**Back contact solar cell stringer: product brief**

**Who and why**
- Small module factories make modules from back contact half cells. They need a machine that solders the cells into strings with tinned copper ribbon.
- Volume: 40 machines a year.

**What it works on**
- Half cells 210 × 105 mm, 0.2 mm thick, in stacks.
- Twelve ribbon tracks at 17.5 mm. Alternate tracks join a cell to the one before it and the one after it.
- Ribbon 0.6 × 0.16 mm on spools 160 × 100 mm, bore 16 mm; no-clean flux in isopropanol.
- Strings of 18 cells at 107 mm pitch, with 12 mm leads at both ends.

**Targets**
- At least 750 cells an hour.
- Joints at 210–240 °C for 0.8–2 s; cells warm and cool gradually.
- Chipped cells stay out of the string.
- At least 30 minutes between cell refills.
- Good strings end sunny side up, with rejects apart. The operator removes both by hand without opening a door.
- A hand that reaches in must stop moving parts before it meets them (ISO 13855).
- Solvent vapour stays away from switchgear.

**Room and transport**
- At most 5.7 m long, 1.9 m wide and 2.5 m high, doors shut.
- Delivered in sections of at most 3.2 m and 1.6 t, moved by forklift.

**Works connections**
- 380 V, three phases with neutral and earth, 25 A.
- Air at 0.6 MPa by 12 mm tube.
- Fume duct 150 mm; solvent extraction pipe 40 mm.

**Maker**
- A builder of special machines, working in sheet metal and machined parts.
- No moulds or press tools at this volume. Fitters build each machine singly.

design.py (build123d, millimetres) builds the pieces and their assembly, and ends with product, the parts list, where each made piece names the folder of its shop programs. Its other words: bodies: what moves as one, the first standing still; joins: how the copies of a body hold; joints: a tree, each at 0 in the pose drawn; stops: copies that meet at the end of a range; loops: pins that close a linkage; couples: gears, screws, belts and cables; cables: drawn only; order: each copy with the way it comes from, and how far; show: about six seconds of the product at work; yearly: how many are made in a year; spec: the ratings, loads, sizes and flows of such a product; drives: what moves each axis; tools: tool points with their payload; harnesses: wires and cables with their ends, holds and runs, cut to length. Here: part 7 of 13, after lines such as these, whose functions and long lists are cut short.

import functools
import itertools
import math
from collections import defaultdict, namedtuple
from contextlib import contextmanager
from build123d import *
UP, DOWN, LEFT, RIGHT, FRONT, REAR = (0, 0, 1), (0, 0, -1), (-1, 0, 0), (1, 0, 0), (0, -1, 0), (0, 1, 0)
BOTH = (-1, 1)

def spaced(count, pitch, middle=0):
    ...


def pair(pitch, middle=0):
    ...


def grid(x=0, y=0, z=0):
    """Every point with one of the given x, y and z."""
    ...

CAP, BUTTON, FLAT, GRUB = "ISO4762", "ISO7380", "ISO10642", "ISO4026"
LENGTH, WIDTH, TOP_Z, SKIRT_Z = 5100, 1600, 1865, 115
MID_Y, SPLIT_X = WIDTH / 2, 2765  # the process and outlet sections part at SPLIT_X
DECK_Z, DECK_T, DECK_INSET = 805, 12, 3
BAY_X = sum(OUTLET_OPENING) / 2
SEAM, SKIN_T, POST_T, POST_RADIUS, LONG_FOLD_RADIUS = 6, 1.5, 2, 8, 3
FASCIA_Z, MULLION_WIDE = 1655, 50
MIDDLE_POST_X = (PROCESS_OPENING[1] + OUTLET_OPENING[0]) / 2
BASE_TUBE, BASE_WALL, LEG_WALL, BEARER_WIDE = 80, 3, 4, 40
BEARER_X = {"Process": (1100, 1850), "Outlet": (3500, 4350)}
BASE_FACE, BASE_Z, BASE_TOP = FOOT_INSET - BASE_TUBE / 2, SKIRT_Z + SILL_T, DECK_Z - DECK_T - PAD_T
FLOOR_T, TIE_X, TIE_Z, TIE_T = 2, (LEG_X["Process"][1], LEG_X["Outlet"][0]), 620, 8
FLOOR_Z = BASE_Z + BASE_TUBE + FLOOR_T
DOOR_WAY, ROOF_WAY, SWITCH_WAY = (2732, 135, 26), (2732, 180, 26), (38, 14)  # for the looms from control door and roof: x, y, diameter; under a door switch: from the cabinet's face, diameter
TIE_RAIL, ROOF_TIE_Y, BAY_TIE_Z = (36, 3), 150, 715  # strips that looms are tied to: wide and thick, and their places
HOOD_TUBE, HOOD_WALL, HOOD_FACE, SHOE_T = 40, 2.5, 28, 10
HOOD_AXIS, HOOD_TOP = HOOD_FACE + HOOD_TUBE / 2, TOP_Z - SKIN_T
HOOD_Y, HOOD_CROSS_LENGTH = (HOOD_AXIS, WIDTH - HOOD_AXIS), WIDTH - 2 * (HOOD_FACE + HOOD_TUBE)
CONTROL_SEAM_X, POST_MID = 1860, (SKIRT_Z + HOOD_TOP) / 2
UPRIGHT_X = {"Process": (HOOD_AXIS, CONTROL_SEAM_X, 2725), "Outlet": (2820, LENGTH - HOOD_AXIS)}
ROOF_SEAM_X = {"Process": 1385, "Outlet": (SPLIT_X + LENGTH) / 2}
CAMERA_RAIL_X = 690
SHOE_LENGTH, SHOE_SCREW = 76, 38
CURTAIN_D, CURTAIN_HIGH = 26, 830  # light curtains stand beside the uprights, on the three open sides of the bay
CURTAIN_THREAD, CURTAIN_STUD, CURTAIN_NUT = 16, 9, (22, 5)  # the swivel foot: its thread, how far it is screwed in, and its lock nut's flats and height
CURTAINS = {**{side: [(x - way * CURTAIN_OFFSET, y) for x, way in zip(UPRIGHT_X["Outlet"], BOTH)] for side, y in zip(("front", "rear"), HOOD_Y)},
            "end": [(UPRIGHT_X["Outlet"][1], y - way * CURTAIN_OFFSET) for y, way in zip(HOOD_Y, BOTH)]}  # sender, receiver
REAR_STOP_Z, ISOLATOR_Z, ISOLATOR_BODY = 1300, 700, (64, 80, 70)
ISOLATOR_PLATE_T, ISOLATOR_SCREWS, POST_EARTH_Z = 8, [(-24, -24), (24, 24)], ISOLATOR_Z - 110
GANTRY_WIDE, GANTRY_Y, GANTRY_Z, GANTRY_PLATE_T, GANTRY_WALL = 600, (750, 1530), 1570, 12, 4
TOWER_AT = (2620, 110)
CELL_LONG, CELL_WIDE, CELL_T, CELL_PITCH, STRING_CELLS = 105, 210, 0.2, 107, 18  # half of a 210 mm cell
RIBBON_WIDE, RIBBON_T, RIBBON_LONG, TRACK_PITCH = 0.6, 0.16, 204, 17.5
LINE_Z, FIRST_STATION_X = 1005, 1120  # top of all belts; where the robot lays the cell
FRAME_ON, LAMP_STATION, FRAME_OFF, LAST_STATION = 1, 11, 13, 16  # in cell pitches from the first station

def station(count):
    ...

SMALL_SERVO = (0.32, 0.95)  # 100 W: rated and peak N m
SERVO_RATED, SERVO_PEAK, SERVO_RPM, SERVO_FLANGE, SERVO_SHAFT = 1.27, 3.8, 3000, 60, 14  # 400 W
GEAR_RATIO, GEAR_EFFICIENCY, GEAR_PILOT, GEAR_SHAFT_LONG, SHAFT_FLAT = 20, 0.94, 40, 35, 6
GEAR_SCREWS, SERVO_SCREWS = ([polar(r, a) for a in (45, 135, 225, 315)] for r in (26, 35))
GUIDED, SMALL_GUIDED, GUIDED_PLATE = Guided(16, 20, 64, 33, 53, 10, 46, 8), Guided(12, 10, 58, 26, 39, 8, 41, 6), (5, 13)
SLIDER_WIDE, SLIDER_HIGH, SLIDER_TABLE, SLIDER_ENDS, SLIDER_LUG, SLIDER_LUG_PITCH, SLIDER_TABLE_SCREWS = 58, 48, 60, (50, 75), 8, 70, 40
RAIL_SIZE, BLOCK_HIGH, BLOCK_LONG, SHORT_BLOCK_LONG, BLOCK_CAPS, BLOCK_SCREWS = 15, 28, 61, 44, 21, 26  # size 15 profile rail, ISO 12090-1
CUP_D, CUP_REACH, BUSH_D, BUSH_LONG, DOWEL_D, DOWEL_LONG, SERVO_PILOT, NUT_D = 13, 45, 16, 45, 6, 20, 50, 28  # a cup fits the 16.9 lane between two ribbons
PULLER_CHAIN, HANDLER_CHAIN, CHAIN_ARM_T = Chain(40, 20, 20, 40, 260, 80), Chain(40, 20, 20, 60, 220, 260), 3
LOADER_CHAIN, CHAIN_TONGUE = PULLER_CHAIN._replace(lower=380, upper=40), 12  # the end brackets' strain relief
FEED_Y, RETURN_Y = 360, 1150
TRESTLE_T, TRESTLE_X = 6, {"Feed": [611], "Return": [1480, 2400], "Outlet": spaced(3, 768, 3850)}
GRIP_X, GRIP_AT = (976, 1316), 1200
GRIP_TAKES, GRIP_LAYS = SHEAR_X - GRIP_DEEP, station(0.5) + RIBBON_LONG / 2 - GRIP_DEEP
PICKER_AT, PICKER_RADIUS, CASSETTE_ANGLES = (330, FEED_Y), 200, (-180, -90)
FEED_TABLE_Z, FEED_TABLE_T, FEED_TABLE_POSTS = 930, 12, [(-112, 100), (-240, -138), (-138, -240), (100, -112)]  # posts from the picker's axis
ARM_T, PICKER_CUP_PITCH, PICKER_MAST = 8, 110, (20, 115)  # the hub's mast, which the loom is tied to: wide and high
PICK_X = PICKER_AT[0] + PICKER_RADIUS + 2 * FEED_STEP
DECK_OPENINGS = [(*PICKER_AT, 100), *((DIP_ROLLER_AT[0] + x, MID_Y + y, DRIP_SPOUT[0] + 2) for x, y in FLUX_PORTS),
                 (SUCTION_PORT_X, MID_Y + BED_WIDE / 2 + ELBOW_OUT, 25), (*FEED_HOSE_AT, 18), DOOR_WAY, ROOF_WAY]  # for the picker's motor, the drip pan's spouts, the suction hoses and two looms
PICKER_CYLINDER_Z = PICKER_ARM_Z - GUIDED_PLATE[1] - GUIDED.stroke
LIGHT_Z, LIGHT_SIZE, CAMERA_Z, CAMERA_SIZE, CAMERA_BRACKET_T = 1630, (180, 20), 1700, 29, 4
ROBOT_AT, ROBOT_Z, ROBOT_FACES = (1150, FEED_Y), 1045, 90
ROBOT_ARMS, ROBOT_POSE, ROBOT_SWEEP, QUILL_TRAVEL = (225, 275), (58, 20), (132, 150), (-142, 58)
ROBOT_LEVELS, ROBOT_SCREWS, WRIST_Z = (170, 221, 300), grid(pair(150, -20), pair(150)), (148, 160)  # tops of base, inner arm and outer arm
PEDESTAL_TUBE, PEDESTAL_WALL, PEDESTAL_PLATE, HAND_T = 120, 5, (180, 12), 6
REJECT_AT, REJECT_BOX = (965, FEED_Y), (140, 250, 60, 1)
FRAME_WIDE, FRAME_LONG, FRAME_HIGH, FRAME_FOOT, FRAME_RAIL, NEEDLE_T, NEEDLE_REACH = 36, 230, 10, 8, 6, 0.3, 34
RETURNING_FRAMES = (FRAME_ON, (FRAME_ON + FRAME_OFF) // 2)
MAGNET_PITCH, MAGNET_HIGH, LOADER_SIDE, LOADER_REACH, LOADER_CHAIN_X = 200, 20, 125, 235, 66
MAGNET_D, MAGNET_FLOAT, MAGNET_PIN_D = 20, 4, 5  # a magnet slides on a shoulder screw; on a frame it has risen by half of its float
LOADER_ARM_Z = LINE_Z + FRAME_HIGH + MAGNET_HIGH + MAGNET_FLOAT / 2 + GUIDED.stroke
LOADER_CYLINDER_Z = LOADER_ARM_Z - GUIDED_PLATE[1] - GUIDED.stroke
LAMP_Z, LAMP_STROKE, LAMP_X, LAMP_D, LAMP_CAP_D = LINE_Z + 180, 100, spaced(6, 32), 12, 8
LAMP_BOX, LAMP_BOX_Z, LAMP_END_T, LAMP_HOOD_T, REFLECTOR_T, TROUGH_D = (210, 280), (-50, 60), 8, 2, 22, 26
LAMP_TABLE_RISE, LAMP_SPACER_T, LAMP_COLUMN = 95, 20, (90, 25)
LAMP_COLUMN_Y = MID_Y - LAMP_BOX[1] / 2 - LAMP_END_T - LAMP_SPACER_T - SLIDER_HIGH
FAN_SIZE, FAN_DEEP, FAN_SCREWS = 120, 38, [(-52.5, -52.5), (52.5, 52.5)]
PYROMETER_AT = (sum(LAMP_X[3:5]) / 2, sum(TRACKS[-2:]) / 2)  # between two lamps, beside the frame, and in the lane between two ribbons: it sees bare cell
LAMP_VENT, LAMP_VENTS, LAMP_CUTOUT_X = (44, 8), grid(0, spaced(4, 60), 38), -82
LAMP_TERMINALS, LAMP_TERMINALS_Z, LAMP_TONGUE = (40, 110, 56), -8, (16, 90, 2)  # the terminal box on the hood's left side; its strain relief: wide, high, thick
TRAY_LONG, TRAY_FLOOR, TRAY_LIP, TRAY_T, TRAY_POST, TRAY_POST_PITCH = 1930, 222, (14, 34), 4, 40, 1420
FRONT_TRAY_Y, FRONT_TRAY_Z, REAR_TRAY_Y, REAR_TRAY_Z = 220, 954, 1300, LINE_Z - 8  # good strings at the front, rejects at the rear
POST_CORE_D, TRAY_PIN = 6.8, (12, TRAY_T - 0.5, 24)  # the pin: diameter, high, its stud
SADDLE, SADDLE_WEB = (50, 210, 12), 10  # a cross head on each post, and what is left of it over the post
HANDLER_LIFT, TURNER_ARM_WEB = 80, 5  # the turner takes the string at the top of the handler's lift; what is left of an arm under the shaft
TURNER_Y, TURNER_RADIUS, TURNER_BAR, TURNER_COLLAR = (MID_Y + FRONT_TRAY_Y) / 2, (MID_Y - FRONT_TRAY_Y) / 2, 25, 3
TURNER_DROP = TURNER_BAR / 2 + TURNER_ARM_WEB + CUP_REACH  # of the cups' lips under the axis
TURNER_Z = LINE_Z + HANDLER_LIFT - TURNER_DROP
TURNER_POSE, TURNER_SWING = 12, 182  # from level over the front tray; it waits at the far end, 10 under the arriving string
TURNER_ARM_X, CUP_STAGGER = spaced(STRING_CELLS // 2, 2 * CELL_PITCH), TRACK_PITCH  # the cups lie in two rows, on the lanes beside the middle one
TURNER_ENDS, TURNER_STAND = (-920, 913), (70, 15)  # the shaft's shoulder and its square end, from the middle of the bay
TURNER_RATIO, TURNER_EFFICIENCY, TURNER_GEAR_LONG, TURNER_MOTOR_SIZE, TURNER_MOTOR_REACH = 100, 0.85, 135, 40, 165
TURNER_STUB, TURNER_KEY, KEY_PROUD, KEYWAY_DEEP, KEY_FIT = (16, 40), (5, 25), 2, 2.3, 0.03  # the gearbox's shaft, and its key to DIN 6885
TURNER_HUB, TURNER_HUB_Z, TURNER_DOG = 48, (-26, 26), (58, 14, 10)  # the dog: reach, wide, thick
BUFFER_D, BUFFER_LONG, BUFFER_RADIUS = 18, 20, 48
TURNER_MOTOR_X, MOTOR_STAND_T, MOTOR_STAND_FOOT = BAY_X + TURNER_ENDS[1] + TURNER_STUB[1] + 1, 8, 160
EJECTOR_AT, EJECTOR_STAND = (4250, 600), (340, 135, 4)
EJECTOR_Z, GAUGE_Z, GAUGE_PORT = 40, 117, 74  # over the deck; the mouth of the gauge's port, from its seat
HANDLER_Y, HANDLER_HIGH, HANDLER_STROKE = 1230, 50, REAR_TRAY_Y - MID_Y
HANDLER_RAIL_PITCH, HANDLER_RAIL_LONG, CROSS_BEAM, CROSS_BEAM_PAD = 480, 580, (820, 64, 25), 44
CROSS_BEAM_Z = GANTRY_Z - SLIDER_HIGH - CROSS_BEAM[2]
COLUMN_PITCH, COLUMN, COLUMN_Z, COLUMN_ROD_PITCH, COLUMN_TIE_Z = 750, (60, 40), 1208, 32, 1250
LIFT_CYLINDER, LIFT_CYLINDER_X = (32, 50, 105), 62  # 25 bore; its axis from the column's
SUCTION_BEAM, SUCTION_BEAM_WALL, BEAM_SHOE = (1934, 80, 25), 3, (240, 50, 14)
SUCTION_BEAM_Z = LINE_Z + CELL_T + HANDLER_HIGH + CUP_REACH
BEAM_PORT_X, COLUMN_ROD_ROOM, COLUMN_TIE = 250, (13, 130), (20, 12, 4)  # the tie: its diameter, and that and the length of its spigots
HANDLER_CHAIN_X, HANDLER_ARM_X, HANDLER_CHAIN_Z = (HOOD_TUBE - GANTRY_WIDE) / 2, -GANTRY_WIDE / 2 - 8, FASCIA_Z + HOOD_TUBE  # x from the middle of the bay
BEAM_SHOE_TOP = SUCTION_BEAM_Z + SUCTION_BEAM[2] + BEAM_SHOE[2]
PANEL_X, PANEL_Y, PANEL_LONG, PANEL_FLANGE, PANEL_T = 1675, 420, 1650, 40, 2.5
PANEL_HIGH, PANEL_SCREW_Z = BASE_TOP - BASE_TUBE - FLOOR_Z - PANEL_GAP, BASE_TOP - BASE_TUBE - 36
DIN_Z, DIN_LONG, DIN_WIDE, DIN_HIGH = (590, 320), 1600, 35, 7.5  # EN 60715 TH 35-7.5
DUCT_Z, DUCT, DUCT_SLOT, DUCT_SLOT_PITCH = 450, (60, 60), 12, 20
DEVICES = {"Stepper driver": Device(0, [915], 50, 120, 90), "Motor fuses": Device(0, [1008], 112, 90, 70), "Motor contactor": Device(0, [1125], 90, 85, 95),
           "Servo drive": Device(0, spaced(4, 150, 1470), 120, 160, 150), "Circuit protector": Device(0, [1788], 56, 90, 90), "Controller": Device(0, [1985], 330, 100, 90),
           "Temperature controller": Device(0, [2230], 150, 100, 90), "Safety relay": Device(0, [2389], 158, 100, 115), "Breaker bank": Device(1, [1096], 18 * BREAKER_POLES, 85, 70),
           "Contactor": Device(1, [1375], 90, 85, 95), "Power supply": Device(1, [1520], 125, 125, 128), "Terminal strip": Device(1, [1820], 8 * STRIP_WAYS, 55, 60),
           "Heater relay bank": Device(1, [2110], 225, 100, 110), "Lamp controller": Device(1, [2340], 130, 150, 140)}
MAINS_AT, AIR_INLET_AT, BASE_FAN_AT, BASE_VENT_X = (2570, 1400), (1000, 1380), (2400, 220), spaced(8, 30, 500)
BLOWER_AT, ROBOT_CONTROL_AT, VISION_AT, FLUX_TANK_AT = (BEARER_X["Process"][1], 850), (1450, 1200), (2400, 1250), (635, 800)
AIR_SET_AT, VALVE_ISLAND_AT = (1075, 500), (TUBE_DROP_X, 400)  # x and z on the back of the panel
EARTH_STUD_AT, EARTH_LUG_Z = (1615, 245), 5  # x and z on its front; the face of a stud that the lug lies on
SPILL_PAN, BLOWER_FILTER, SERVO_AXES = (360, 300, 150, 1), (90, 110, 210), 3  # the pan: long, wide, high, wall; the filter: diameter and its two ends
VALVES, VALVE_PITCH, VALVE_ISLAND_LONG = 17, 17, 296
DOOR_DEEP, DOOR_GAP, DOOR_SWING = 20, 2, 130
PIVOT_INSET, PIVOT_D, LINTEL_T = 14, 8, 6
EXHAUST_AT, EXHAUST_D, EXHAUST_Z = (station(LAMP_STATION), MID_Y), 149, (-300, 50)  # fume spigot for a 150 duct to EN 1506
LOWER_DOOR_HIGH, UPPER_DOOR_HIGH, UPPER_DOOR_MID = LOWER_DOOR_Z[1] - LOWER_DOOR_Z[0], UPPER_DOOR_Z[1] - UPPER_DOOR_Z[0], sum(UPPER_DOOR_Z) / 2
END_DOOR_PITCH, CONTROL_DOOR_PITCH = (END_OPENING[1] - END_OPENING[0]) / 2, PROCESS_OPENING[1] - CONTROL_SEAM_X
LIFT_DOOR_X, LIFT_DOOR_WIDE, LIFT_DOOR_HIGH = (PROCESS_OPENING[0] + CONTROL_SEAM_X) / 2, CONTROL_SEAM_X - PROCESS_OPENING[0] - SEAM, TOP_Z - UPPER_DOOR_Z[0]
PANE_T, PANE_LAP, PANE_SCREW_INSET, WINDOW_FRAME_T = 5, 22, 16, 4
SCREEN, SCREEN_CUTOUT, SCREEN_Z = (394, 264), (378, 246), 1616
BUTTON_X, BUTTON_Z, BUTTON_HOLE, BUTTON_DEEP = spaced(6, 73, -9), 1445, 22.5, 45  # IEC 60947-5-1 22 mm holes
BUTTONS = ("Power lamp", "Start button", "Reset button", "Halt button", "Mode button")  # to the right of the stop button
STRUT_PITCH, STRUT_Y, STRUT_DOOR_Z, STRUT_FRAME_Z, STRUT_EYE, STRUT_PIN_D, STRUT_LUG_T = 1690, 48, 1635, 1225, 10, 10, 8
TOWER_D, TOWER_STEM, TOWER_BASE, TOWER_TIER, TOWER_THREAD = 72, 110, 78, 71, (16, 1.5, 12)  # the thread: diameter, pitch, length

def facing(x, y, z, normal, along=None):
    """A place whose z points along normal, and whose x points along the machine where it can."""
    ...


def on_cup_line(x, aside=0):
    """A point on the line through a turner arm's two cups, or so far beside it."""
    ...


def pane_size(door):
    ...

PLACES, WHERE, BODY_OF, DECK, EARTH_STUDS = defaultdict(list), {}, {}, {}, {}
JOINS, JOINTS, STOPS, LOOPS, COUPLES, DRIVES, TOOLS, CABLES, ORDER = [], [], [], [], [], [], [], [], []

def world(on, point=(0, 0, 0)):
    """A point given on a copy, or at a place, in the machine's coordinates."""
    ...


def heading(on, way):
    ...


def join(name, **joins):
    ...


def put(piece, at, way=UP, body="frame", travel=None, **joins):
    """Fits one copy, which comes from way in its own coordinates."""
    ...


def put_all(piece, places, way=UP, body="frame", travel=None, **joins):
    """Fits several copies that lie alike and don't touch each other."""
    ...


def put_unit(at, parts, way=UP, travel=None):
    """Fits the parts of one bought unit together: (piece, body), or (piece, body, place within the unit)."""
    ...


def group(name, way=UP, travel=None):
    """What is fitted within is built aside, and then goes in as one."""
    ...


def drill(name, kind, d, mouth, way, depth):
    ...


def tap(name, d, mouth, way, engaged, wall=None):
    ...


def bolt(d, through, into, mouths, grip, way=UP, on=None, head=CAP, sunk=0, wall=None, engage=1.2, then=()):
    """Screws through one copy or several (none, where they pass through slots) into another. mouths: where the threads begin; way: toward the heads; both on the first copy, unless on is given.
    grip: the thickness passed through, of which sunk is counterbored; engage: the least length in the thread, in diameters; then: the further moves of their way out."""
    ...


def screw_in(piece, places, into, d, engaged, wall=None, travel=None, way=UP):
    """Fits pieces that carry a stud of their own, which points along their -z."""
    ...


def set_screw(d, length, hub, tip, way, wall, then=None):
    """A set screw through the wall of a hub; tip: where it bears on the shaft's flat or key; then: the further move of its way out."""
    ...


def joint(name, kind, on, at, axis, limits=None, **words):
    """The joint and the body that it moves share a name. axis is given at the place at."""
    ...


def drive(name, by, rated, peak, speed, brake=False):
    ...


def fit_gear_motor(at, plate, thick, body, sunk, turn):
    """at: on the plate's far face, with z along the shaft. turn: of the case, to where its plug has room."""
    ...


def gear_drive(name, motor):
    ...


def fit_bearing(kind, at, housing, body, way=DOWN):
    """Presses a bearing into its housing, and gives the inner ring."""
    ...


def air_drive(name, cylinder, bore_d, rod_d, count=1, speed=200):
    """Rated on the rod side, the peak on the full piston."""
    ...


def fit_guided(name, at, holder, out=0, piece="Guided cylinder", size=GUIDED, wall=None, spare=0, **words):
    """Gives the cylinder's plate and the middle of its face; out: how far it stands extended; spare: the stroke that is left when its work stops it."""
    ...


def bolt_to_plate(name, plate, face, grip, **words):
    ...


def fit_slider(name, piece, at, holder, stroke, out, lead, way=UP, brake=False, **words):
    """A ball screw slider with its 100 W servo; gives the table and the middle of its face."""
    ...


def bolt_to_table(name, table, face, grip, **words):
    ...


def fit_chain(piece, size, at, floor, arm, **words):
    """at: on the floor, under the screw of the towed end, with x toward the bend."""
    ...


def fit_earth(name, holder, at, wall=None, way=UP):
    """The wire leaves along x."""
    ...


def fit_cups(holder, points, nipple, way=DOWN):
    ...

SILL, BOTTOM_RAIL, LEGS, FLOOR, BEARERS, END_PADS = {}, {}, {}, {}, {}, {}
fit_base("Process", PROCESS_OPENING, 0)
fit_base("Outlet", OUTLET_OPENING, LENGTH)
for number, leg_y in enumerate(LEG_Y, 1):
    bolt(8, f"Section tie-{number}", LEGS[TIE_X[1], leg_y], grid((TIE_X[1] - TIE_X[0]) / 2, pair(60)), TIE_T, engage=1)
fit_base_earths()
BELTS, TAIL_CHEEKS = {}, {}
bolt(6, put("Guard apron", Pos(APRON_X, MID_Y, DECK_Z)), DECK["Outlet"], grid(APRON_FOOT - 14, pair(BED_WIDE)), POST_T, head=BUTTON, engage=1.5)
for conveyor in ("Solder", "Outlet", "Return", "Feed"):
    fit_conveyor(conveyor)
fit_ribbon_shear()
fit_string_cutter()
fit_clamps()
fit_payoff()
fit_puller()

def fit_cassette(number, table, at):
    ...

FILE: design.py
def fit_cell_feed():
    at = Pos(*PICKER_AT, FEED_TABLE_Z)
    posts = screw_in("Feed table post", [Pos(*PICKER_AT, DECK_Z) * Pos(*point) for point in FEED_TABLE_POSTS], DECK["Process"], 8, 11)
    with group("cell feed", [(0, 0, 1), (-7, 0, 0), (0, 0, 700)]):
        table = put("Feed table", at)
        motor = fit_gear_motor(at * Pos(0, 0, -FEED_TABLE_T) * Rot(0, 0, 180), table, FEED_TABLE_T, "picker", 5.5, 180)
        for number, angle in enumerate(CASSETTE_ANGLES, 1):
            fit_cassette(number, table, at * Rot(0, 0, angle) * Pos(PICKER_RADIUS, 0, 0))
        hub = put("Picker hub", at, body="picker")
        set_screw(5, 8, hub, (0, -SHAFT_FLAT, 15), FRONT, 8)
        joint("picker", "hinge", "frame", at, UP, (CASSETTE_ANGLES[0], 0))
        plate, face = fit_guided("picker lift", Pos(PICKER_AT[0], PICKER_AT[1] + GUIDED.thick / 2, PICKER_CYLINDER_Z), hub, GUIDED.stroke, wall=12)
        with group("picker arm"):
            arm = put("Picker arm", face, body="picker lift")
            fit_cups(arm, grid(PICKER_RADIUS, pair(PICKER_CUP_PITCH)), LEFT)
        bolt_to_plate(arm, plate, face, ARM_T, head=FLAT)
    for stand in posts:
        bolt(6, table, stand, grid(0, 0, FEED_TABLE_Z - FEED_TABLE_T - DECK_Z), FEED_TABLE_T, on=stand, sunk=6.5, engage=1.5)
    gear_drive("picker", motor)
    TOOLS.append({"on": arm, "at": world(arm, (PICKER_RADIUS, 0, -CUP_REACH)), "payload_kg": 0.05})


def fit_robot():
    base_at, (inner, outer), plate_t = Pos(*ROBOT_AT, ROBOT_Z) * Rot(0, 0, ROBOT_FACES), ROBOT_ARMS, PEDESTAL_PLATE[1]
    shoulder = Rot(0, 0, ROBOT_POSE[0] - ROBOT_FACES)
    elbow = shoulder * Pos(inner, 0, 0) * Rot(0, 0, ROBOT_POSE[1])
    quill = elbow * Pos(outer, 0, 0) * Rot(0, 0, -sum(ROBOT_POSE))
    with group("robot pedestal"):
        foot = put("Pedestal foot", base_at * Pos(-20, 0, DECK_Z - ROBOT_Z))
        tube = put("Pedestal tube", WHERE[foot] * Pos(0, 0, plate_t), weld=foot)
        head = put("Pedestal head", base_at * Pos(-20, 0, -plate_t), weld=tube)
    bolt(8, foot, DECK["Process"], grid(pair(150), pair(150)), plate_t)
    links = ["frame", "robot shoulder", "robot elbow", "robot quill", "robot wrist"]
    robot = put_unit(base_at, list(zip(("Robot base", "Robot inner arm", "Robot outer arm", "Robot quill", "Robot wrist"), links, (Pos(), shoulder, elbow, quill, quill))))
    bolt(8, robot[0], head, ROBOT_SCREWS, 14)
    with group("robot hand", DOWN, 10):
        hand = put("Robot hand", WHERE[robot[4]] * Pos(0, 0, WRIST_Z[0]), body=links[4])
        for x, outward in zip(pair(64), (LEFT, RIGHT)):
            fit_cups(hand, grid(x, pair(118), -HAND_T), outward)
    bolt(5, hand, robot[4], grid(0, pair(38)), HAND_T, DOWN)
    turned_by = (ROBOT_POSE[0] - ROBOT_FACES, ROBOT_POSE[1])
    limits = [*((-sweep - now, sweep - now) for sweep, now in zip(ROBOT_SWEEP, turned_by)), QUILL_TRAVEL, (-360, 360)]
    ratings = [(36, 107, 375), (22, 67, 590), (90, 270, 1100), (3.6, 10.8, 2000)]  # 200 W at 80:1 and 50:1, 100 W on a lead of 20 and at 12:1
    for k, (kind, limit, rating) in enumerate(zip(("hinge", "hinge", "slide", "hinge"), limits, ratings), 1):
        joint(links[k], kind, links[k - 1], WHERE[robot[k]] * Pos(0, 0, ROBOT_LEVELS[k == 2]), UP, limit)
        drive(links[k], robot[k - 1:k + 1], *rating, brake=kind == "slide")
    TOOLS.append({"on": hand, "at": world(hand, (0, 0, -HAND_T - CUP_REACH)), "payload_kg": 2})
    put("Reject box", Pos(*REJECT_AT, DECK_Z), travel=300, rests=DECK["Process"])


fit_cell_feed()
fit_robot()


# ---- The string in work, its hold-down frames and their handlers
def fit_holddown(x, y, belt):
    with group(f"hold-down frame {len(PLACES['Holddown frame']) + 1}", UP, 8):
        comb = put("Needle comb", Pos(x, y, LINE_Z + FRAME_HIGH))
        put("Holddown frame", Pos(x, y, LINE_Z), DOWN, travel=20, stake=comb, rests=belt)


def fit_magnet(name, arm, at):
    """It hangs on a shoulder screw, and settles flat on the frame by its own weight. at: on the arm's underside."""
    at *= Pos(0, 0, -MAGNET_FLOAT)
    pin, magnet = put("Shoulder screw", at, body=name, travel=25), put("Frame magnet", at, DOWN, name)
    tap(magnet, 4, world(at), DOWN, 6)
    joint(name, "slide", BODY_OF[arm], at * Pos(0, 0, MAGNET_FLOAT + ARM_T / 2), UP, (0, MAGNET_FLOAT), holds_by="load")
    STOPS.extend({"joint": name, "at": end, "between": [stop, arm]} for end, stop in ((0, pin), (MAGNET_FLOAT, magnet)))


def magnets_up(name, rise=MAGNET_FLOAT / 2):
    return {f"{name} magnet {number}": rise for number in (1, 2)}


def fit_loader(name, x, hand):
    """Reaches in from the rear, and lifts a frame by two magnets."""
    stroke, back = RETURN_Y - MID_Y, SLIDER_TABLE / 2 + 16 - TRESTLE_T
    at = Pos(x - hand * LOADER_SIDE, MID_Y + LOADER_REACH + GUIDED.thick / 2 - back, DECK_Z)
    table, face = fit_slider(name, "Frame slider", at, DECK["Process"], stroke, stroke, 12, after={"ribbon puller": GRIP_LAYS - GRIP_AT})
    with group(name, UP, 20):
        column = put("Loader column", face, body=name)
        plate, seat = fit_guided(f"{name} lift", face * Pos(0, back, LOADER_CYLINDER_Z - DECK_Z - SLIDER_HIGH), column, GUIDED.stroke, after=magnets_up(name))
        arm = put("Loader arm", seat * Pos(0, 0, ARM_T / 2) * Rot(0, 90 - 90 * hand, 0), (0, 0, hand), f"{name} lift")
        bolt_to_plate(arm, plate, seat, ARM_T)
        for magnet, y in zip(magnets_up(name), pair(MAGNET_PITCH, -LOADER_REACH)):
            fit_magnet(magnet, arm, seat * Pos(hand * LOADER_SIDE, y, 0))
    tow = put("Loader chain arm", face * Pos(0, 0, TRESTLE_T), body=name, travel=20)
    for layers, grip, screw_x in zip(([column], [tow, column]), (TRESTLE_T, TRESTLE_T + CHAIN_ARM_T), pair(SLIDER_TABLE_SCREWS)):
        bolt(5, layers, table, grid(screw_x, pair(SLIDER_TABLE_SCREWS)), grip, on=face, then=[(0, -100, 0), (0, 0, 800)])
    fit_chain("Loader chain", LOADER_CHAIN, at * facing(LOADER_CHAIN_X, stroke + 16, 0, UP, REAR), DECK["Process"], tow, then=[(0, 0, 60), (-LOADER_CHAIN_X, 0, 0), (0, 200, 0), (0, 0, 800)])
    TOOLS.append({"on": arm, "at": [x, RETURN_Y, LOADER_ARM_Z - MAGNET_FLOAT - MAGNET_HIGH], "payload_kg": 0.3})


put("Half cell", Pos(PICK_X, FEED_Y, LINE_Z), travel=10, rests=BELTS["Feed"])
put("Growing string", Pos(station(LAST_STATION / 2), MID_Y, LINE_Z), [(0, 0, 1), (STRING_CELLS * CELL_PITCH, 0, 0)], rests=BELTS["Solder"])
for count in range(FRAME_ON + 1, FRAME_OFF + 1):
    fit_holddown(station(count), MID_Y, BELTS["Solder"])
for count in RETURNING_FRAMES:
    fit_holddown(station(count), RETURN_Y, BELTS["Return"])
fit_loader("frame loader", station(FRAME_ON), 1)
fit_loader("frame unloader", station(FRAME_OFF), -1)


# ---- Lamp head
def fit_lamp_head():
    name, at, (wide, long) = "lamp lift", Pos(station(LAMP_STATION), MID_Y, LAMP_Z), LAMP_BOX
    column = put("Lamp column", Pos(station(LAMP_STATION), LAMP_COLUMN_Y - LAMP_COLUMN[1] / 2, DECK_Z))
    bolt(8, DECK["Process"], column, grid(pair(60)), DECK_T, DOWN, on=column)
    table, face = fit_slider(name, "Lamp slider", facing(station(LAMP_STATION), LAMP_COLUMN_Y, LAMP_Z + LAMP_TABLE_RISE, REAR), column, LAMP_STROKE, 0, 6, brake=True)
    spacer = put("Lamp spacer", face, body=name)
    with group("lamp head", REAR):
        reflector = put("Reflector", at, body=name)
        ends = [put("Lamp carrier", at * Pos(0, -(long + LAMP_END_T) / 2, 0), FRONT, name)]
        put_all("Infrared lamp", [at * Pos(x, 0, 0) for x in LAMP_X], REAR, name, long + 50)
        ends.append(put("Lamp end plate", at * Pos(0, (long + LAMP_END_T) / 2, 0), REAR, name))
        with group("lamp hood", UP, 150):  # spot welded
            cover = put("Lamp hood", at, body=name)
            put("Lamp terminal box", at * Pos(-wide / 2 - LAMP_HOOD_T, 0, LAMP_TERMINALS_Z), LEFT, name, weld=cover)
        for end, side in zip(ends, BOTH):
            bolt(5, end, reflector, grid(pair(128), side * long / 2, 15), LAMP_END_T, (0, side, 0), on=at)
            for hand in BOTH:
                bolt(4, cover, end, grid(hand * wide / 2, 0, 30), LAMP_HOOD_T, (hand, 0, 0), on=end, head=BUTTON)
        top = at * Pos(0, 0, LAMP_BOX_Z[1] + LAMP_HOOD_T)
        fan = put("Lamp fan", top, body=name)
        with group("chimney"):  # TIG welded
            flange = put("Chimney flange", top * Pos(0, 0, FAN_DEEP), body=name)
            put("Chimney", WHERE[flange] * Pos(0, 0, LAMP_HOOD_T), body=name, weld=flange)
        bolt(4, [flange, fan], cover, FAN_SCREWS, FAN_DEEP + LAMP_HOOD_T, on=fan)
        screw_in("Pyrometer", [top * Pos(*PYROMETER_AT, 0)], cover, 8, 8)
        screw_in("Lamp cutout", [top * Pos(LAMP_CUTOUT_X, 0, 0)], cover, 4, 6)
        fit_earth("lamp head", ends[0], WHERE[ends[0]] * facing(25 - wide / 2, -LAMP_END_T / 2, LAMP_BOX_Z[1] - 15, FRONT, LEFT), LAMP_END_T)
    bolt_to_table([ends[0], spacer], table, face, LAMP_SPACER_T + LAMP_END_T)


fit_lamp_head()


# ---- Trays and turning beam
def fit_tray(y, z, piece):
    saddles = []
    for stand in put_all(piece, [Pos(x, y, DECK_Z) for x in pair(TRAY_POST_PITCH, BAY_X)]):
        top = WHERE[stand] * Pos(0, 0, z - DECK_Z)
        bolt(8, DECK["Outlet"], stand, grid(), DECK_T, DOWN, on=stand)
        saddles.append(put("Tray saddle", top))
        drill(saddles[-1], "clear", 8, world(top), DOWN, SADDLE_WEB)
        tap(stand, 8, world(top, (0, 0, -SADDLE_WEB)), DOWN, TRAY_PIN[2] - SADDLE_WEB)
        put("Tray pin", top)
    return put("String tray", Pos(BAY_X, y, z), rests=saddles)


def fit_turner():
    """Nine arms on one shaft take a string from the handler, over the outlet belt, and lay it sunny face up in the front tray.
    The shaft has two supports: a ball bearing, and the gearbox's own shaft."""
    name, axis = "string turner", Pos(BAY_X, TURNER_Y, TURNER_Z)
    at, limits = axis * Rot(-TURNER_POSE, 0, 0), (-TURNER_POSE, TURNER_SWING - TURNER_POSE)
    with group(name, UP, 300):
        shaft = put("Turner shaft", at, body=name)
        for arm in put_all("Turner arm", [at * Pos(x, 0, CUP_REACH - TURNER_DROP) for x in TURNER_ARM_X], DOWN, name):
            bolt(6, arm, shaft, grid(0, 0, TURNER_ARM_WEB), TURNER_ARM_WEB, DOWN, engage=1.8)
            fit_cups(arm, [(*on_cup_line(x), 0) for x in pair(CELL_PITCH)], REAR)
        hub = put("Turner hub", at * facing(TURNER_ENDS[1], 0, 0, RIGHT), body=name)
        bolt(6, hub, shaft, grid(0, TURNER_BAR / 2, TURNER_HUB_Z[0] / 2), (TURNER_HUB - TURNER_BAR) / 2, REAR, engage=2)
        with group("turner stand", LEFT):
            stand = put("Turner stand", axis * facing(TURNER_ENDS[0], 0, 0, LEFT, FRONT))
            join(fit_bearing("Turner", WHERE[stand], stand, name), press=shaft)
    bolt(8, DECK["Outlet"], stand, grid(pair(44), DECK_Z - TURNER_Z, TURNER_STAND[1] / 2), DECK_T, FRONT, on=stand)
    with group("turner drive", RIGHT):
        foot = put("Motor stand foot", Pos(TURNER_MOTOR_X, TURNER_Y, DECK_Z))
        wall = put("Motor stand wall", facing(TURNER_MOTOR_X, TURNER_Y, TURNER_Z, LEFT, FRONT), REAR, weld=foot)
        put("Motor stand rib", WHERE[foot] * Pos(0, 0, MOTOR_STAND_T), weld=[foot, wall])
        motor = put_unit(WHERE[wall], [("Turner motor", "frame"), ("Turner motor shaft", name, Rot(0, 0, TURNER_POSE))], DOWN, 45)
        bolt(5, wall, motor[0], GEAR_SCREWS, MOTOR_STAND_T)
        seats = [WHERE[wall] * Rot(0, 0, angle) * Pos(BUFFER_RADIUS, side * (TURNER_DOG[1] + BUFFER_D) / 2, MOTOR_STAND_T) for angle, side in zip((0, TURNER_SWING), BOTH)]
        buffers = screw_in("Turner buffer", seats, wall, 10, MOTOR_STAND_T)
    bolt(8, foot, DECK["Outlet"], [(25, -45), (MOTOR_STAND_FOOT - 15, 45)], MOTOR_STAND_T)
    key_top = TURNER_STUB[0] / 2 + KEY_PROUD
    set_screw(5, 8, hub, (key_top, 0, TURNER_HUB_Z[1] / 2), RIGHT, TURNER_HUB / 2 - key_top, then=(0, 60, 200))
    joint(name, "hinge", "frame", at, LEFT, limits)
    STOPS.extend({"joint": name, "at": end, "between": [hub, buffer]} for end, buffer in zip(limits, buffers))
    drive(name, motor, *(share * torque * TURNER_RATIO * TURNER_EFFICIENCY for share, torque in zip((1, 0.8), SMALL_SERVO)), 6 * SERVO_RPM / TURNER_RATIO, brake=True)
    TOOLS.append({"on": f"Turner arm-{len(TURNER_ARM_X) // 2 + 1}", "at": world(at, (0, -TURNER_RADIUS, -TURNER_DROP)), "payload_kg": 0.5})


def fit_ejector():
    thick = EJECTOR_STAND[2]
    half = EJECTOR_STAND[0] / 2 - thick
    with group("ejector stand", UP, 300):
        stand = put("Ejector stand", Pos(*EJECTOR_AT, DECK_Z))
        ejector = put("String ejector", WHERE[stand] * Pos(-half, 0, EJECTOR_Z), RIGHT)
        bolt(4, stand, ejector, grid(0, 0, (15, 75)), thick, LEFT, on=ejector)
        screw_in("Vacuum gauge", [WHERE[stand] * facing(half, 0, GAUGE_Z, LEFT)], stand, 8, 8)
    bolt(6, stand, DECK["Outlet"], grid(pair(100)), thick)


GOOD_TRAY = fit_tray(FRONT_TRAY_Y, FRONT_TRAY_Z, "Front tray post")
fit_tray(REAR_TRAY_Y, REAR_TRAY_Z, "Rear tray post")
put("Finished string", WHERE[GOOD_TRAY] * facing(0, 0, TRAY_T + CELL_T + RIBBON_T, DOWN), DOWN, rests=GOOD_TRAY)
fit_ejector()
fit_turner()

# ---- Electrics, air, suction and flux
def fit_services():
    floor, on_face = FLOOR["Process"], lambda x, z: facing(x, PANEL_Y, z, FRONT)
    put("Mains gland", Pos(*MAINS_AT, FLOOR_Z), snap=floor)
    put("Air inlet", facing(*AIR_INLET_AT, FLOOR_Z - FLOOR_T, DOWN, LEFT), snap=floor)
    for piece, at in (("Robot controller", ROBOT_CONTROL_AT), ("Vision computer", VISION_AT), ("Spill pan", FLUX_TANK_AT)):
        put(piece, Pos(*at, FLOOR_Z), travel=70, rests=floor)
    put("Flux tank", Pos(*FLUX_TANK_AT, FLOOR_Z + SPILL_PAN[3]), travel=SPILL_PAN[2], rests="Spill pan-1")
    blower = put("Suction blower", Pos(*BLOWER_AT, FLOOR_Z) * Rot(0, 0, -90))
    bolt(6, [blower, floor], BEARERS[BLOWER_AT[0], BASE_Z + BASE_TUBE / 2], grid(pair(180), 0, -FLOOR_T), 4 + FLOOR_T, engage=1, then=[(200, 0, 0)])
    with group("control panel", FRONT, 500):
        panel = put("Mounting panel", Pos(PANEL_X, PANEL_Y, FLOOR_Z))
        rails = put_all("Hat rail", [on_face(PANEL_X, z) for z in DIN_Z])
        for rail in rails:
            bolt(5, rail, panel, grid(spaced(3, DIN_LONG / 2 - 15)), 1, head=BUTTON, engage=1)
        duct = put("Wiring duct", on_face(PANEL_X, DUCT_Z), snap=panel)
        fit_earth("panel", panel, on_face(*EARTH_STUD_AT))
        for piece, size in DEVICES.items():
            put_all(piece, [on_face(x, DIN_Z[size.row]) for x in size.x], snap=rails[size.row])
        for piece, (x, z), pitch, thick in (("Air set", AIR_SET_AT, 182, 4), ("Valve island", VALVE_ISLAND_AT, VALVE_ISLAND_LONG + 20, 6)):
            bolt(5, put(piece, facing(x, PANEL_Y + PANEL_T, z, REAR, LEFT)), panel, grid(pair(pitch)), thick)
        put("Duct cover", WHERE[duct] * Pos(0, 0, DUCT[1]), snap=duct)  # once the panel is wired
    for number, x in enumerate(BEARER_X["Process"], 1):
        y = PANEL_Y + PANEL_FLANGE - 14
        bolt(6, [panel, floor], BEARERS[x, BASE_Z + BASE_TUBE / 2], grid(x, y, FLOOR_Z - FLOOR_T), PANEL_T + FLOOR_T, on=Pos(), head=BUTTON, then=[(0, 100, 0)])
        bolt(6, [], f"Panel lug-{number}", grid(x, PANEL_Y + PANEL_T, PANEL_SCREW_Z), PANEL_T, FRONT, on=Pos(), head=BUTTON, engage=1.5)
    bolt(4, put("Cooling fan", Pos(*BASE_FAN_AT, FLOOR_Z), FRONT, travel=300), floor, FAN_SCREWS, FAN_DEEP)


fit_services()


# ---- Hoods
UPRIGHTS, ROOF_RAILS, ROOF_CROSS, END_ROOF, LINTELS, STRUT_BOSSES, GANTRY_RAILS = {}, {}, {}, {}, {}, {}, []


@contextmanager
def hood(section, cross_x):
    """Uprights and roof rails, with what is welded to them; lowered over the deck and screwed down."""
    xs, rail_z, shoes = UPRIGHT_X[section], HOOD_TOP - HOOD_TUBE / 2, []
    with group(f"{section.lower()} hood", UP, 1700):
        rails = [put(f"{section} roof rail", facing(xs[0] - HOOD_TUBE / 2, HOOD_Y[0], rail_z, RIGHT))]
        for x in (xs[0], *cross_x, xs[-1]):
            ROOF_CROSS[x] = put("Camera rail" if x == CAMERA_RAIL_X else "Hood cross rail", facing(x, HOOD_FACE + HOOD_TUBE, rail_z, REAR), weld=rails[0])
        rails.append(put(f"{section} roof rail", facing(xs[0] - HOOD_TUBE / 2, HOOD_Y[1], rail_z, RIGHT), RIGHT, weld=[ROOF_CROSS[x] for x in (xs[0], *cross_x, xs[-1])]))
        for y, rail in zip(HOOD_Y, rails):
            for x in xs:
                UPRIGHTS[x, y] = put("Upright", Pos(x, y, DECK_Z + SHOE_T), DOWN, weld=rail)
                shoes.append(put("Curtain shoe" if x == UPRIGHT_X["Outlet"][1] else "Upright shoe", Pos(x, y, DECK_Z) * Rot(0, 0, 180 * (y > MID_Y)), DOWN, weld=UPRIGHTS[x, y]))
        ROOF_RAILS[section] = rails
        yield rails
        END_ROOF[section] = put("Left roof" if section == "Process" else "Right roof", Pos(ROOF_SEAM_X[section], MID_Y, HOOD_TOP), weld=rails)  # stitch welded from inside
    for shoe in shoes:
        x = world(shoe)[0]
        way_out = [(0, 0, 50), (math.copysign(200, x - SPLIT_X), 0, 0)] if x in (HOOD_AXIS, LENGTH - HOOD_AXIS) else [(math.copysign(50, SPLIT_X - 200 - x), 0, 1200)]
        bolt(10, shoe, DECK[section], grid(0, SHOE_SCREW + CURTAIN_D * shoe.startswith("Curtain")), SHOE_T, engage=1, then=way_out)


def fit_process_hood():
    xs, inset, lintel_z = UPRIGHT_X["Process"], (HOOD_FACE + DECK_INSET) / 2, HOOD_TOP - LINTEL_T
    with hood("Process", (CAMERA_RAIL_X, ROOF_SEAM_X["Process"], CONTROL_SEAM_X)) as rails:
        LINTELS["end"] = put("End lintel", facing(inset, MID_Y, lintel_z, UP, REAR), REAR, weld=ROOF_CROSS[xs[0]])
        for side, y, face_y, rail, up in zip(("front", "rear"), HOOD_Y, (0, WIDTH), rails, (UP, DOWN)):
            put("Left post", facing(0, face_y, POST_MID, up), (-1, -1, 0), weld=[UPRIGHTS[xs[0], y], rail])
            put("Middle post" if side == "front" else "Switch post", Pos(MIDDLE_POST_X, face_y, POST_MID) * Rot(0, 0, 180 * (y > MID_Y)), FRONT, weld=UPRIGHTS[xs[-1], y])
            LINTELS[side] = put("Side lintel", facing(CONTROL_SEAM_X + CONTROL_DOOR_PITCH / 2, face_y + up[2] * inset, lintel_z if up == UP else HOOD_TOP, up), FRONT, weld=rail)
            for hand, piece, x in zip(BOTH, ("Long strut boss", "Short strut boss"), xs):
                STRUT_BOSSES[side, hand] = put(piece, facing(LIFT_DOOR_X + hand * (STRUT_PITCH + STRUT_EYE + 0.4) / 2, y, STRUT_FRAME_Z, (-hand, 0, 0)), weld=UPRIGHTS[x, y])
        put("Roof tie rail", Pos(0, ROOF_TIE_Y, HOOD_TOP - HOOD_TUBE - TIE_RAIL[1]), DOWN, weld=[rail for x, rail in ROOF_CROSS.items() if xs[0] < x <= xs[-1]])
        EARTH_STUDS["Process hood"] = put("Post earth stud", facing(MIDDLE_POST_X, WIDTH - SKIN_T, POST_EARTH_Z, FRONT, UP), weld="Switch post-1")


def fit_outlet_hood():
    xs, ceiling_z, fascia_z = UPRIGHT_X["Outlet"], FASCIA_Z + HOOD_TUBE / 2, (FASCIA_Z + HOOD_TOP) / 2
    gantry_x, gantry_z = pair(GANTRY_WIDE - HOOD_TUBE, BAY_X), GANTRY_Z + GANTRY_PLATE_T + HOOD_TUBE / 2
    with hood("Outlet", (ROOF_SEAM_X["Outlet"],)) as rails:
        ceiling = [put("Ceiling rail", facing(xs[0] + HOOD_TUBE / 2, y, ceiling_z, RIGHT), RIGHT if y > MID_Y else LEFT, weld=[UPRIGHTS[x, y] for x in xs]) for y in HOOD_Y]
        ends = [put("Hood cross rail", facing(x, HOOD_FACE + HOOD_TUBE, ceiling_z, REAR), way, weld=[UPRIGHTS[x, y] for y in HOOD_Y]) for x, way in zip(xs, (LEFT, RIGHT))]
        for x, piece, start, way, inward in zip(gantry_x, ("Chain joist", "Hood cross rail"), GANTRY_Y, (REAR, FRONT), (RIGHT, LEFT)):
            joist = put(piece, facing(x, HOOD_FACE + HOOD_TUBE, ceiling_z, REAR), REAR, weld=ceiling)
            hangers = put_all("Gantry hanger", [Pos(x, y, gantry_z + HOOD_TUBE / 2) for y in pair(GANTRY_Y[1] - GANTRY_Y[0] - 130, sum(GANTRY_Y) / 2)], DOWN, weld=joist)
            GANTRY_RAILS.append(put("Gantry rail", facing(x, start, gantry_z, way, inward), REAR, weld=hangers))
        for x, y, way, inward in zip(pair(GANTRY_WIDE, BAY_X), GANTRY_Y, (RIGHT, LEFT), (REAR, FRONT)):
            put("Gantry cross rail", facing(x, y + inward[1] * HOOD_TUBE / 2, gantry_z, way, inward), LEFT, travel=HOOD_TUBE, weld=GANTRY_RAILS)
        for y, face_y, rail, lower, up, out in zip(HOOD_Y, (0, WIDTH), rails, ceiling, (DOWN, UP), (FRONT, REAR)):
            put("Right post", facing(LENGTH, face_y, POST_MID, up, LEFT), (-1, -1, 0), weld=[UPRIGHTS[xs[-1], y], rail])
            put("Fascia", facing(BAY_X, face_y, fascia_z, out), weld=[rail, lower])
        put("End fascia", facing(LENGTH, MID_Y, fascia_z, RIGHT), weld=[ROOF_CROSS[xs[-1]], ends[1]])
    fit_earth("Outlet hood", "Chain joist-1", facing(gantry_x[0] - HOOD_TUBE / 2, HOOD_Y[1] - 190, ceiling_z, LEFT, UP))


fit_outlet_hood()
fit_process_hood()


# ---- Camera
def fit_camera():
    at, offset = Pos(CAMERA_RAIL_X - HOOD_TUBE / 2, FEED_Y, LIGHT_Z), -CAMERA_BRACKET_T - CAMERA_SIZE / 2 - 20
    by_door = [(0, 0, -HOOD_TUBE - 10), (0, -2 * FEED_Y, 0)]
    with group("camera", [(-5, 0, 0), *by_door]):
        bracket = put("Camera bracket", at)
        camera = put("Camera", at * Pos(offset, 0, CAMERA_Z - LIGHT_Z), LEFT)
        bolt(4, bracket, camera, grid(-CAMERA_BRACKET_T, 0, pair(20, CAMERA_Z - LIGHT_Z)), CAMERA_BRACKET_T, RIGHT)
        bolt(4, bracket, put("Camera light", at * Pos(offset, 0, 0), DOWN), grid(-100, pair(80)), CAMERA_BRACKET_T)
    bolt(5, bracket, ROOF_CROSS[CAMERA_RAIL_X], grid(0, pair(80), HOOD_TOP - HOOD_TUBE / 2 - LIGHT_Z), CAMERA_BRACKET_T, LEFT, then=by_door)


fit_camera()


# ---- Overhead string handler
def fit_handler():
    """Takes a string off the outlet belt, to the turner or the reject tray. Built on its plate, and screwed up under the gantry rails."""
    name, lift, stroke = "string handler", "string lift", HANDLER_STROKE
    sides = [Pos(BAY_X, HANDLER_Y, 0) * Rot(0, 0, turn) * Pos(COLUMN_PITCH / 2, 0, 0) for turn in (180, 0)]
    with group(name, [(0, 0, -5), (0, 900, 0)]):
        plate = put("Gantry plate", Pos(BAY_X, sum(GANTRY_Y) / 2, GANTRY_Z))
        table, face = fit_slider(name, "Handler slider", facing(BAY_X, MID_Y, GANTRY_Z, DOWN, LEFT), plate, stroke, HANDLER_Y - MID_Y, 12)
        guides = [put_unit(facing(x, MID_Y + stroke / 2, GANTRY_Z, DOWN, REAR), [("Handler rail", "frame"), ("Handler block", name, Pos(HANDLER_Y - MID_Y - stroke / 2, 0, 0))]) for x in pair(HANDLER_RAIL_PITCH, BAY_X)]
        for rail, _ in guides:
            bolt(4, rail, plate, grid(spaced(4, 180)), RAIL_SIZE, sunk=5.5)
        with group("handler carriage", DOWN):
            columns = [put("Handler column", sides[0] * Pos(0, 0, COLUMN_Z), body=name)]
            put("Column tie", Pos(BAY_X, HANDLER_Y, COLUMN_TIE_Z), RIGHT, name)
            columns.append(put("Handler column", sides[1] * Pos(0, 0, COLUMN_Z), RIGHT, name))
            cross, shoes = put("Handler cross beam", Pos(BAY_X, HANDLER_Y, CROSS_BEAM_Z), body=name), []
            for column, side in zip(columns, sides):
                bolt(8, cross, column, grid(pair(36), 0, CROSS_BEAM_Z), CROSS_BEAM[2], on=side, sunk=13)
                put_all("Guide bush", [side * Pos(x, 0, COLUMN_Z) for x in pair(COLUMN_ROD_PITCH)], DOWN, name, press=column)
                cylinder = put_unit(side * facing(LIFT_CYLINDER_X, 0, COLUMN_Z, DOWN), [("Handler cylinder", name), ("Handler piston", lift, Pos(0, 0, HANDLER_LIFT - HANDLER_HIGH))], RIGHT)
                bolt(4, cylinder[0], column, [(-LIFT_CYLINDER[0] / 2, k * 18.5, k * 30 - LIFT_CYLINDER[2] / 2) for k in BOTH], LIFT_CYLINDER[0], RIGHT, sunk=4.5)
                with group(f"beam shoe {len(shoes) + 1}", DOWN, 130):
                    shoes.append(put("Beam shoe", side * Pos(20, 0, BEAM_SHOE_TOP - BEAM_SHOE[2]), body=lift))
                    screw_in("Handler rod", [side * Pos(x, 0, BEAM_SHOE_TOP) for x in pair(COLUMN_ROD_PITCH)], shoes[-1], 8, 11)
                bolt(5, shoes[-1], cylinder[1], grid(LIFT_CYLINDER_X, 0, BEAM_SHOE_TOP), BEAM_SHOE[2], DOWN, on=side, sunk=5.5)
        bolt(5, cross, table, [(x, x, 0) for x in pair(SLIDER_TABLE_SCREWS)], CROSS_BEAM[2], on=face, sunk=15)  # the table only pushes; the rails carry the beam
        for _, runner in guides:
            bolt(4, cross, runner, grid(0, pair(BLOCK_SCREWS), BLOCK_HIGH), GANTRY_Z - BLOCK_HIGH - CROSS_BEAM_Z, on=runner, sunk=15)
        with group("suction beam", DOWN):
            long, _, high = SUCTION_BEAM
            beam = put("Suction beam", facing(BAY_X - long / 2, HANDLER_Y, SUCTION_BEAM_Z + high / 2, RIGHT), body=lift)
            for way in (LEFT, RIGHT):
                put("Suction beam cap", facing(BAY_X + way[0] * long / 2, HANDLER_Y, SUCTION_BEAM_Z + high / 2, way), body=lift, weld=beam)
            screw_in("Beam cup", [facing(x, HANDLER_Y - BOTH[k % 2] * CUP_STAGGER, SUCTION_BEAM_Z, DOWN) for k, x in enumerate(spaced(STRING_CELLS, CELL_PITCH, BAY_X))], beam, 5, 8, travel=20)
            screw_in("Tube fitting", [Pos(BAY_X - BEAM_PORT_X, HANDLER_Y, SUCTION_BEAM_Z + high)], beam, 5, 4)
        for shoe in shoes:
            bolt(6, shoe, beam, grid(pair(BEAM_SHOE[0] - 30)), BEAM_SHOE[2], engage=1.5)
    for rail, x in zip(GANTRY_RAILS, pair(GANTRY_WIDE - HOOD_TUBE)):
        bolt(8, plate, rail, grid(x, pair(GANTRY_Y[1] - GANTRY_Y[0] - 120), GANTRY_PLATE_T), GANTRY_PLATE_T, DOWN, engage=1)
    arm = put("Handler chain arm", WHERE[cross] * Pos(0, 0, CROSS_BEAM[2]), body=name)
    bolt(5, arm, cross, grid(HANDLER_ARM_X - 24, pair(22)), CHAIN_ARM_T, engage=1.5)
    fit_chain("Handler chain", HANDLER_CHAIN, facing(BAY_X + HANDLER_CHAIN_X, HANDLER_Y, HANDLER_CHAIN_Z, UP, FRONT), "Chain joist-1", arm)
    joint(lift, "slide", name, cylinder[0], UP, (HANDLER_HIGH - HANDLER_LIFT, HANDLER_HIGH), after={name: MID_Y - HANDLER_Y})
    air_drive(lift, cylinder, 25, 10, count=2)
    TOOLS.append({"on": beam, "at": [BAY_X, HANDLER_Y, SUCTION_BEAM_Z - CUP_REACH], "payload_kg": 0.5})


fit_handler()


# ---- Roofs and tower light
def fit_roof(piece, section, turn, screw_x):
    with group(piece.lower(), UP, -EXHAUST_Z[0]):
        roof = put(piece, Pos(ROOF_SEAM_X[section], MID_Y, HOOD_TOP) * Rot(0, 0, turn))
        if piece == "Middle roof":
            put("Exhaust spigot", Pos(*EXHAUST_AT, TOP_Z), DOWN, weld=roof)
    for y, rail in zip(HOOD_Y, ROOF_RAILS[section]):
        bolt(5, roof, rail, grid(screw_x, y, HOOD_TOP), SKIN_T, on=Pos(), head=BUTTON)
    return roof


def fit_tower():
    tiers = [(piece, "frame", Pos(0, 0, TOWER_STEM + TOWER_BASE + k * TOWER_TIER)) for k, piece in enumerate(("Yellow tier", "Green tier", "Red tier"))]
    put_unit(Pos(*TOWER_AT, TOP_Z), [("Tower base", "frame"), *tiers])
    put("Tower nut", facing(*TOWER_AT, HOOD_TOP, DOWN))


guard = put("Section guard", facing(UPRIGHT_X["Process"][-1] + HOOD_TUBE / 2, MID_Y, DECK_Z, RIGHT), REAR, travel=1100)
for upright_y in HOOD_Y:
    bolt(5, guard, UPRIGHTS[UPRIGHT_X["Process"][-1], upright_y], grid(upright_y - MID_Y, (150, 800)), PANE_T, head=BUTTON, engage=1, then=[(0, math.copysign(200, MID_Y - upright_y), 0)])
ROOFS = [END_ROOF["Process"], fit_roof("Middle roof", "Process", 0, pair(1300, (ROOF_SEAM_X["Process"] + SPLIT_X) / 2))]
fit_roof("Bay roof", "Outlet", 180, pair(1060, (SPLIT_X + ROOF_SEAM_X["Outlet"]) / 2))
fit_tower()


# ---- Isolator, rear stop button and light curtains
def fit_safeguards():
    post, on_post = "Switch post-1", lambda z: facing(MIDDLE_POST_X, WIDTH, z, REAR, LEFT)
    handle = put("Isolator handle", on_post(ISOLATOR_Z))
    with group("isolator", [(0, -BUTTON_DEEP, 0), (0, 0, 20), (0, -120, 0), (0, 0, -300), (-400, 0, 0), (0, 500, 0)]):  # wired first; then in by the service door, and over the tie
        switch = put("Isolator", on_post(ISOLATOR_Z))
    bolt(4, [handle, post], switch, [(x, y, -SKIN_T) for x, y in ISOLATOR_SCREWS], ISOLATOR_PLATE_T + SKIN_T, engage=2)
    join(put_unit(on_post(REAR_STOP_Z), [("Stop button base", "frame"), ("Stop button head", "frame")])[0], snap=post)
    for side, ends in CURTAINS.items():
        for k, (piece, (x, y)) in enumerate(zip(("Curtain sender", "Curtain receiver"), ends)):
            holder, z, turn = (f"Curtain shoe-{k + 1}", DECK_Z + SHOE_T, 90) if side == "end" else (DECK["Outlet"], DECK_Z, 0)
            screw_in(piece, [Pos(x, y, z) * Rot(0, 0, turn + 180 * k)], holder, CURTAIN_THREAD, CURTAIN_STUD, way=[(0, 0, CURTAIN_STUD + 0.5), (0, 100 * (BOTH[k] if side == "rear" else -BOTH[k]), 0)])


fit_safeguards()


# ---- Doors
def glaze(door, y, body, columns=2):
    """The pane is screwed on from inside."""
    piece = door.rpartition("-")[0]
    frame = put(f"{piece} window frame", WHERE[door] * facing(0, y, -SKIN_T, DOWN), body=body, weld=door)
    glass = put(f"{piece} pane", WHERE[frame] * Pos(0, 0, WINDOW_FRAME_T), body=body)
    wide, high = (size - 2 * PANE_SCREW_INSET for size in pane_size(piece))
    bolt(5, glass, frame, grid(spaced(columns, wide / (columns - 1)), pair(high)), PANE_T, head=BUTTON, engage=0.6)


def fit_door_switch(at, x, high):
    switch = put("Door switch", at * facing(x, -high / 2 - DOOR_GAP, 0, REAR) if heading(at, REAR)[2] > 0 else at * facing(x, high / 2 + DOOR_GAP, 0, FRONT, LEFT))
    bolt(4, switch, DECK["Process"], grid(pair(44), 36), 24)
    DECK_OPENINGS.append((*world(switch, (0, SWITCH_WAY[0], 0))[:2], SWITCH_WAY[1]))  # for its plug
    return switch


def fit_catch(piece, x, y, out, rail):
    """On the bottom rail, behind a point on the cabinet's face."""
    return screw_in(piece, [facing(x, y, BASE_Z + BASE_TUBE / 2, out) * Pos(0, 0, -BASE_FACE)], rail, 6, 8)[0]


def fit_controls(door, body):
    at = WHERE[door]
    screen = put_unit(at * Pos(0, SCREEN_Z - UPPER_DOOR_MID, 0), [("Screen case", body), ("Screen surround", body), ("Screen glass", body)])
    places = [at * Pos(x, BUTTON_Z - UPPER_DOOR_MID, 0) for x in BUTTON_X]
    stop = put_unit(places[0], [("Stop button base", body), ("Stop button head", body)])
    join(screen[0], snap=door)
    join(screen[0], glue=screen[1:])
    join(stop[0], snap=door)
    for piece, where in zip(BUTTONS, places[1:]):
        put(piece, where, body=body, snap=door)
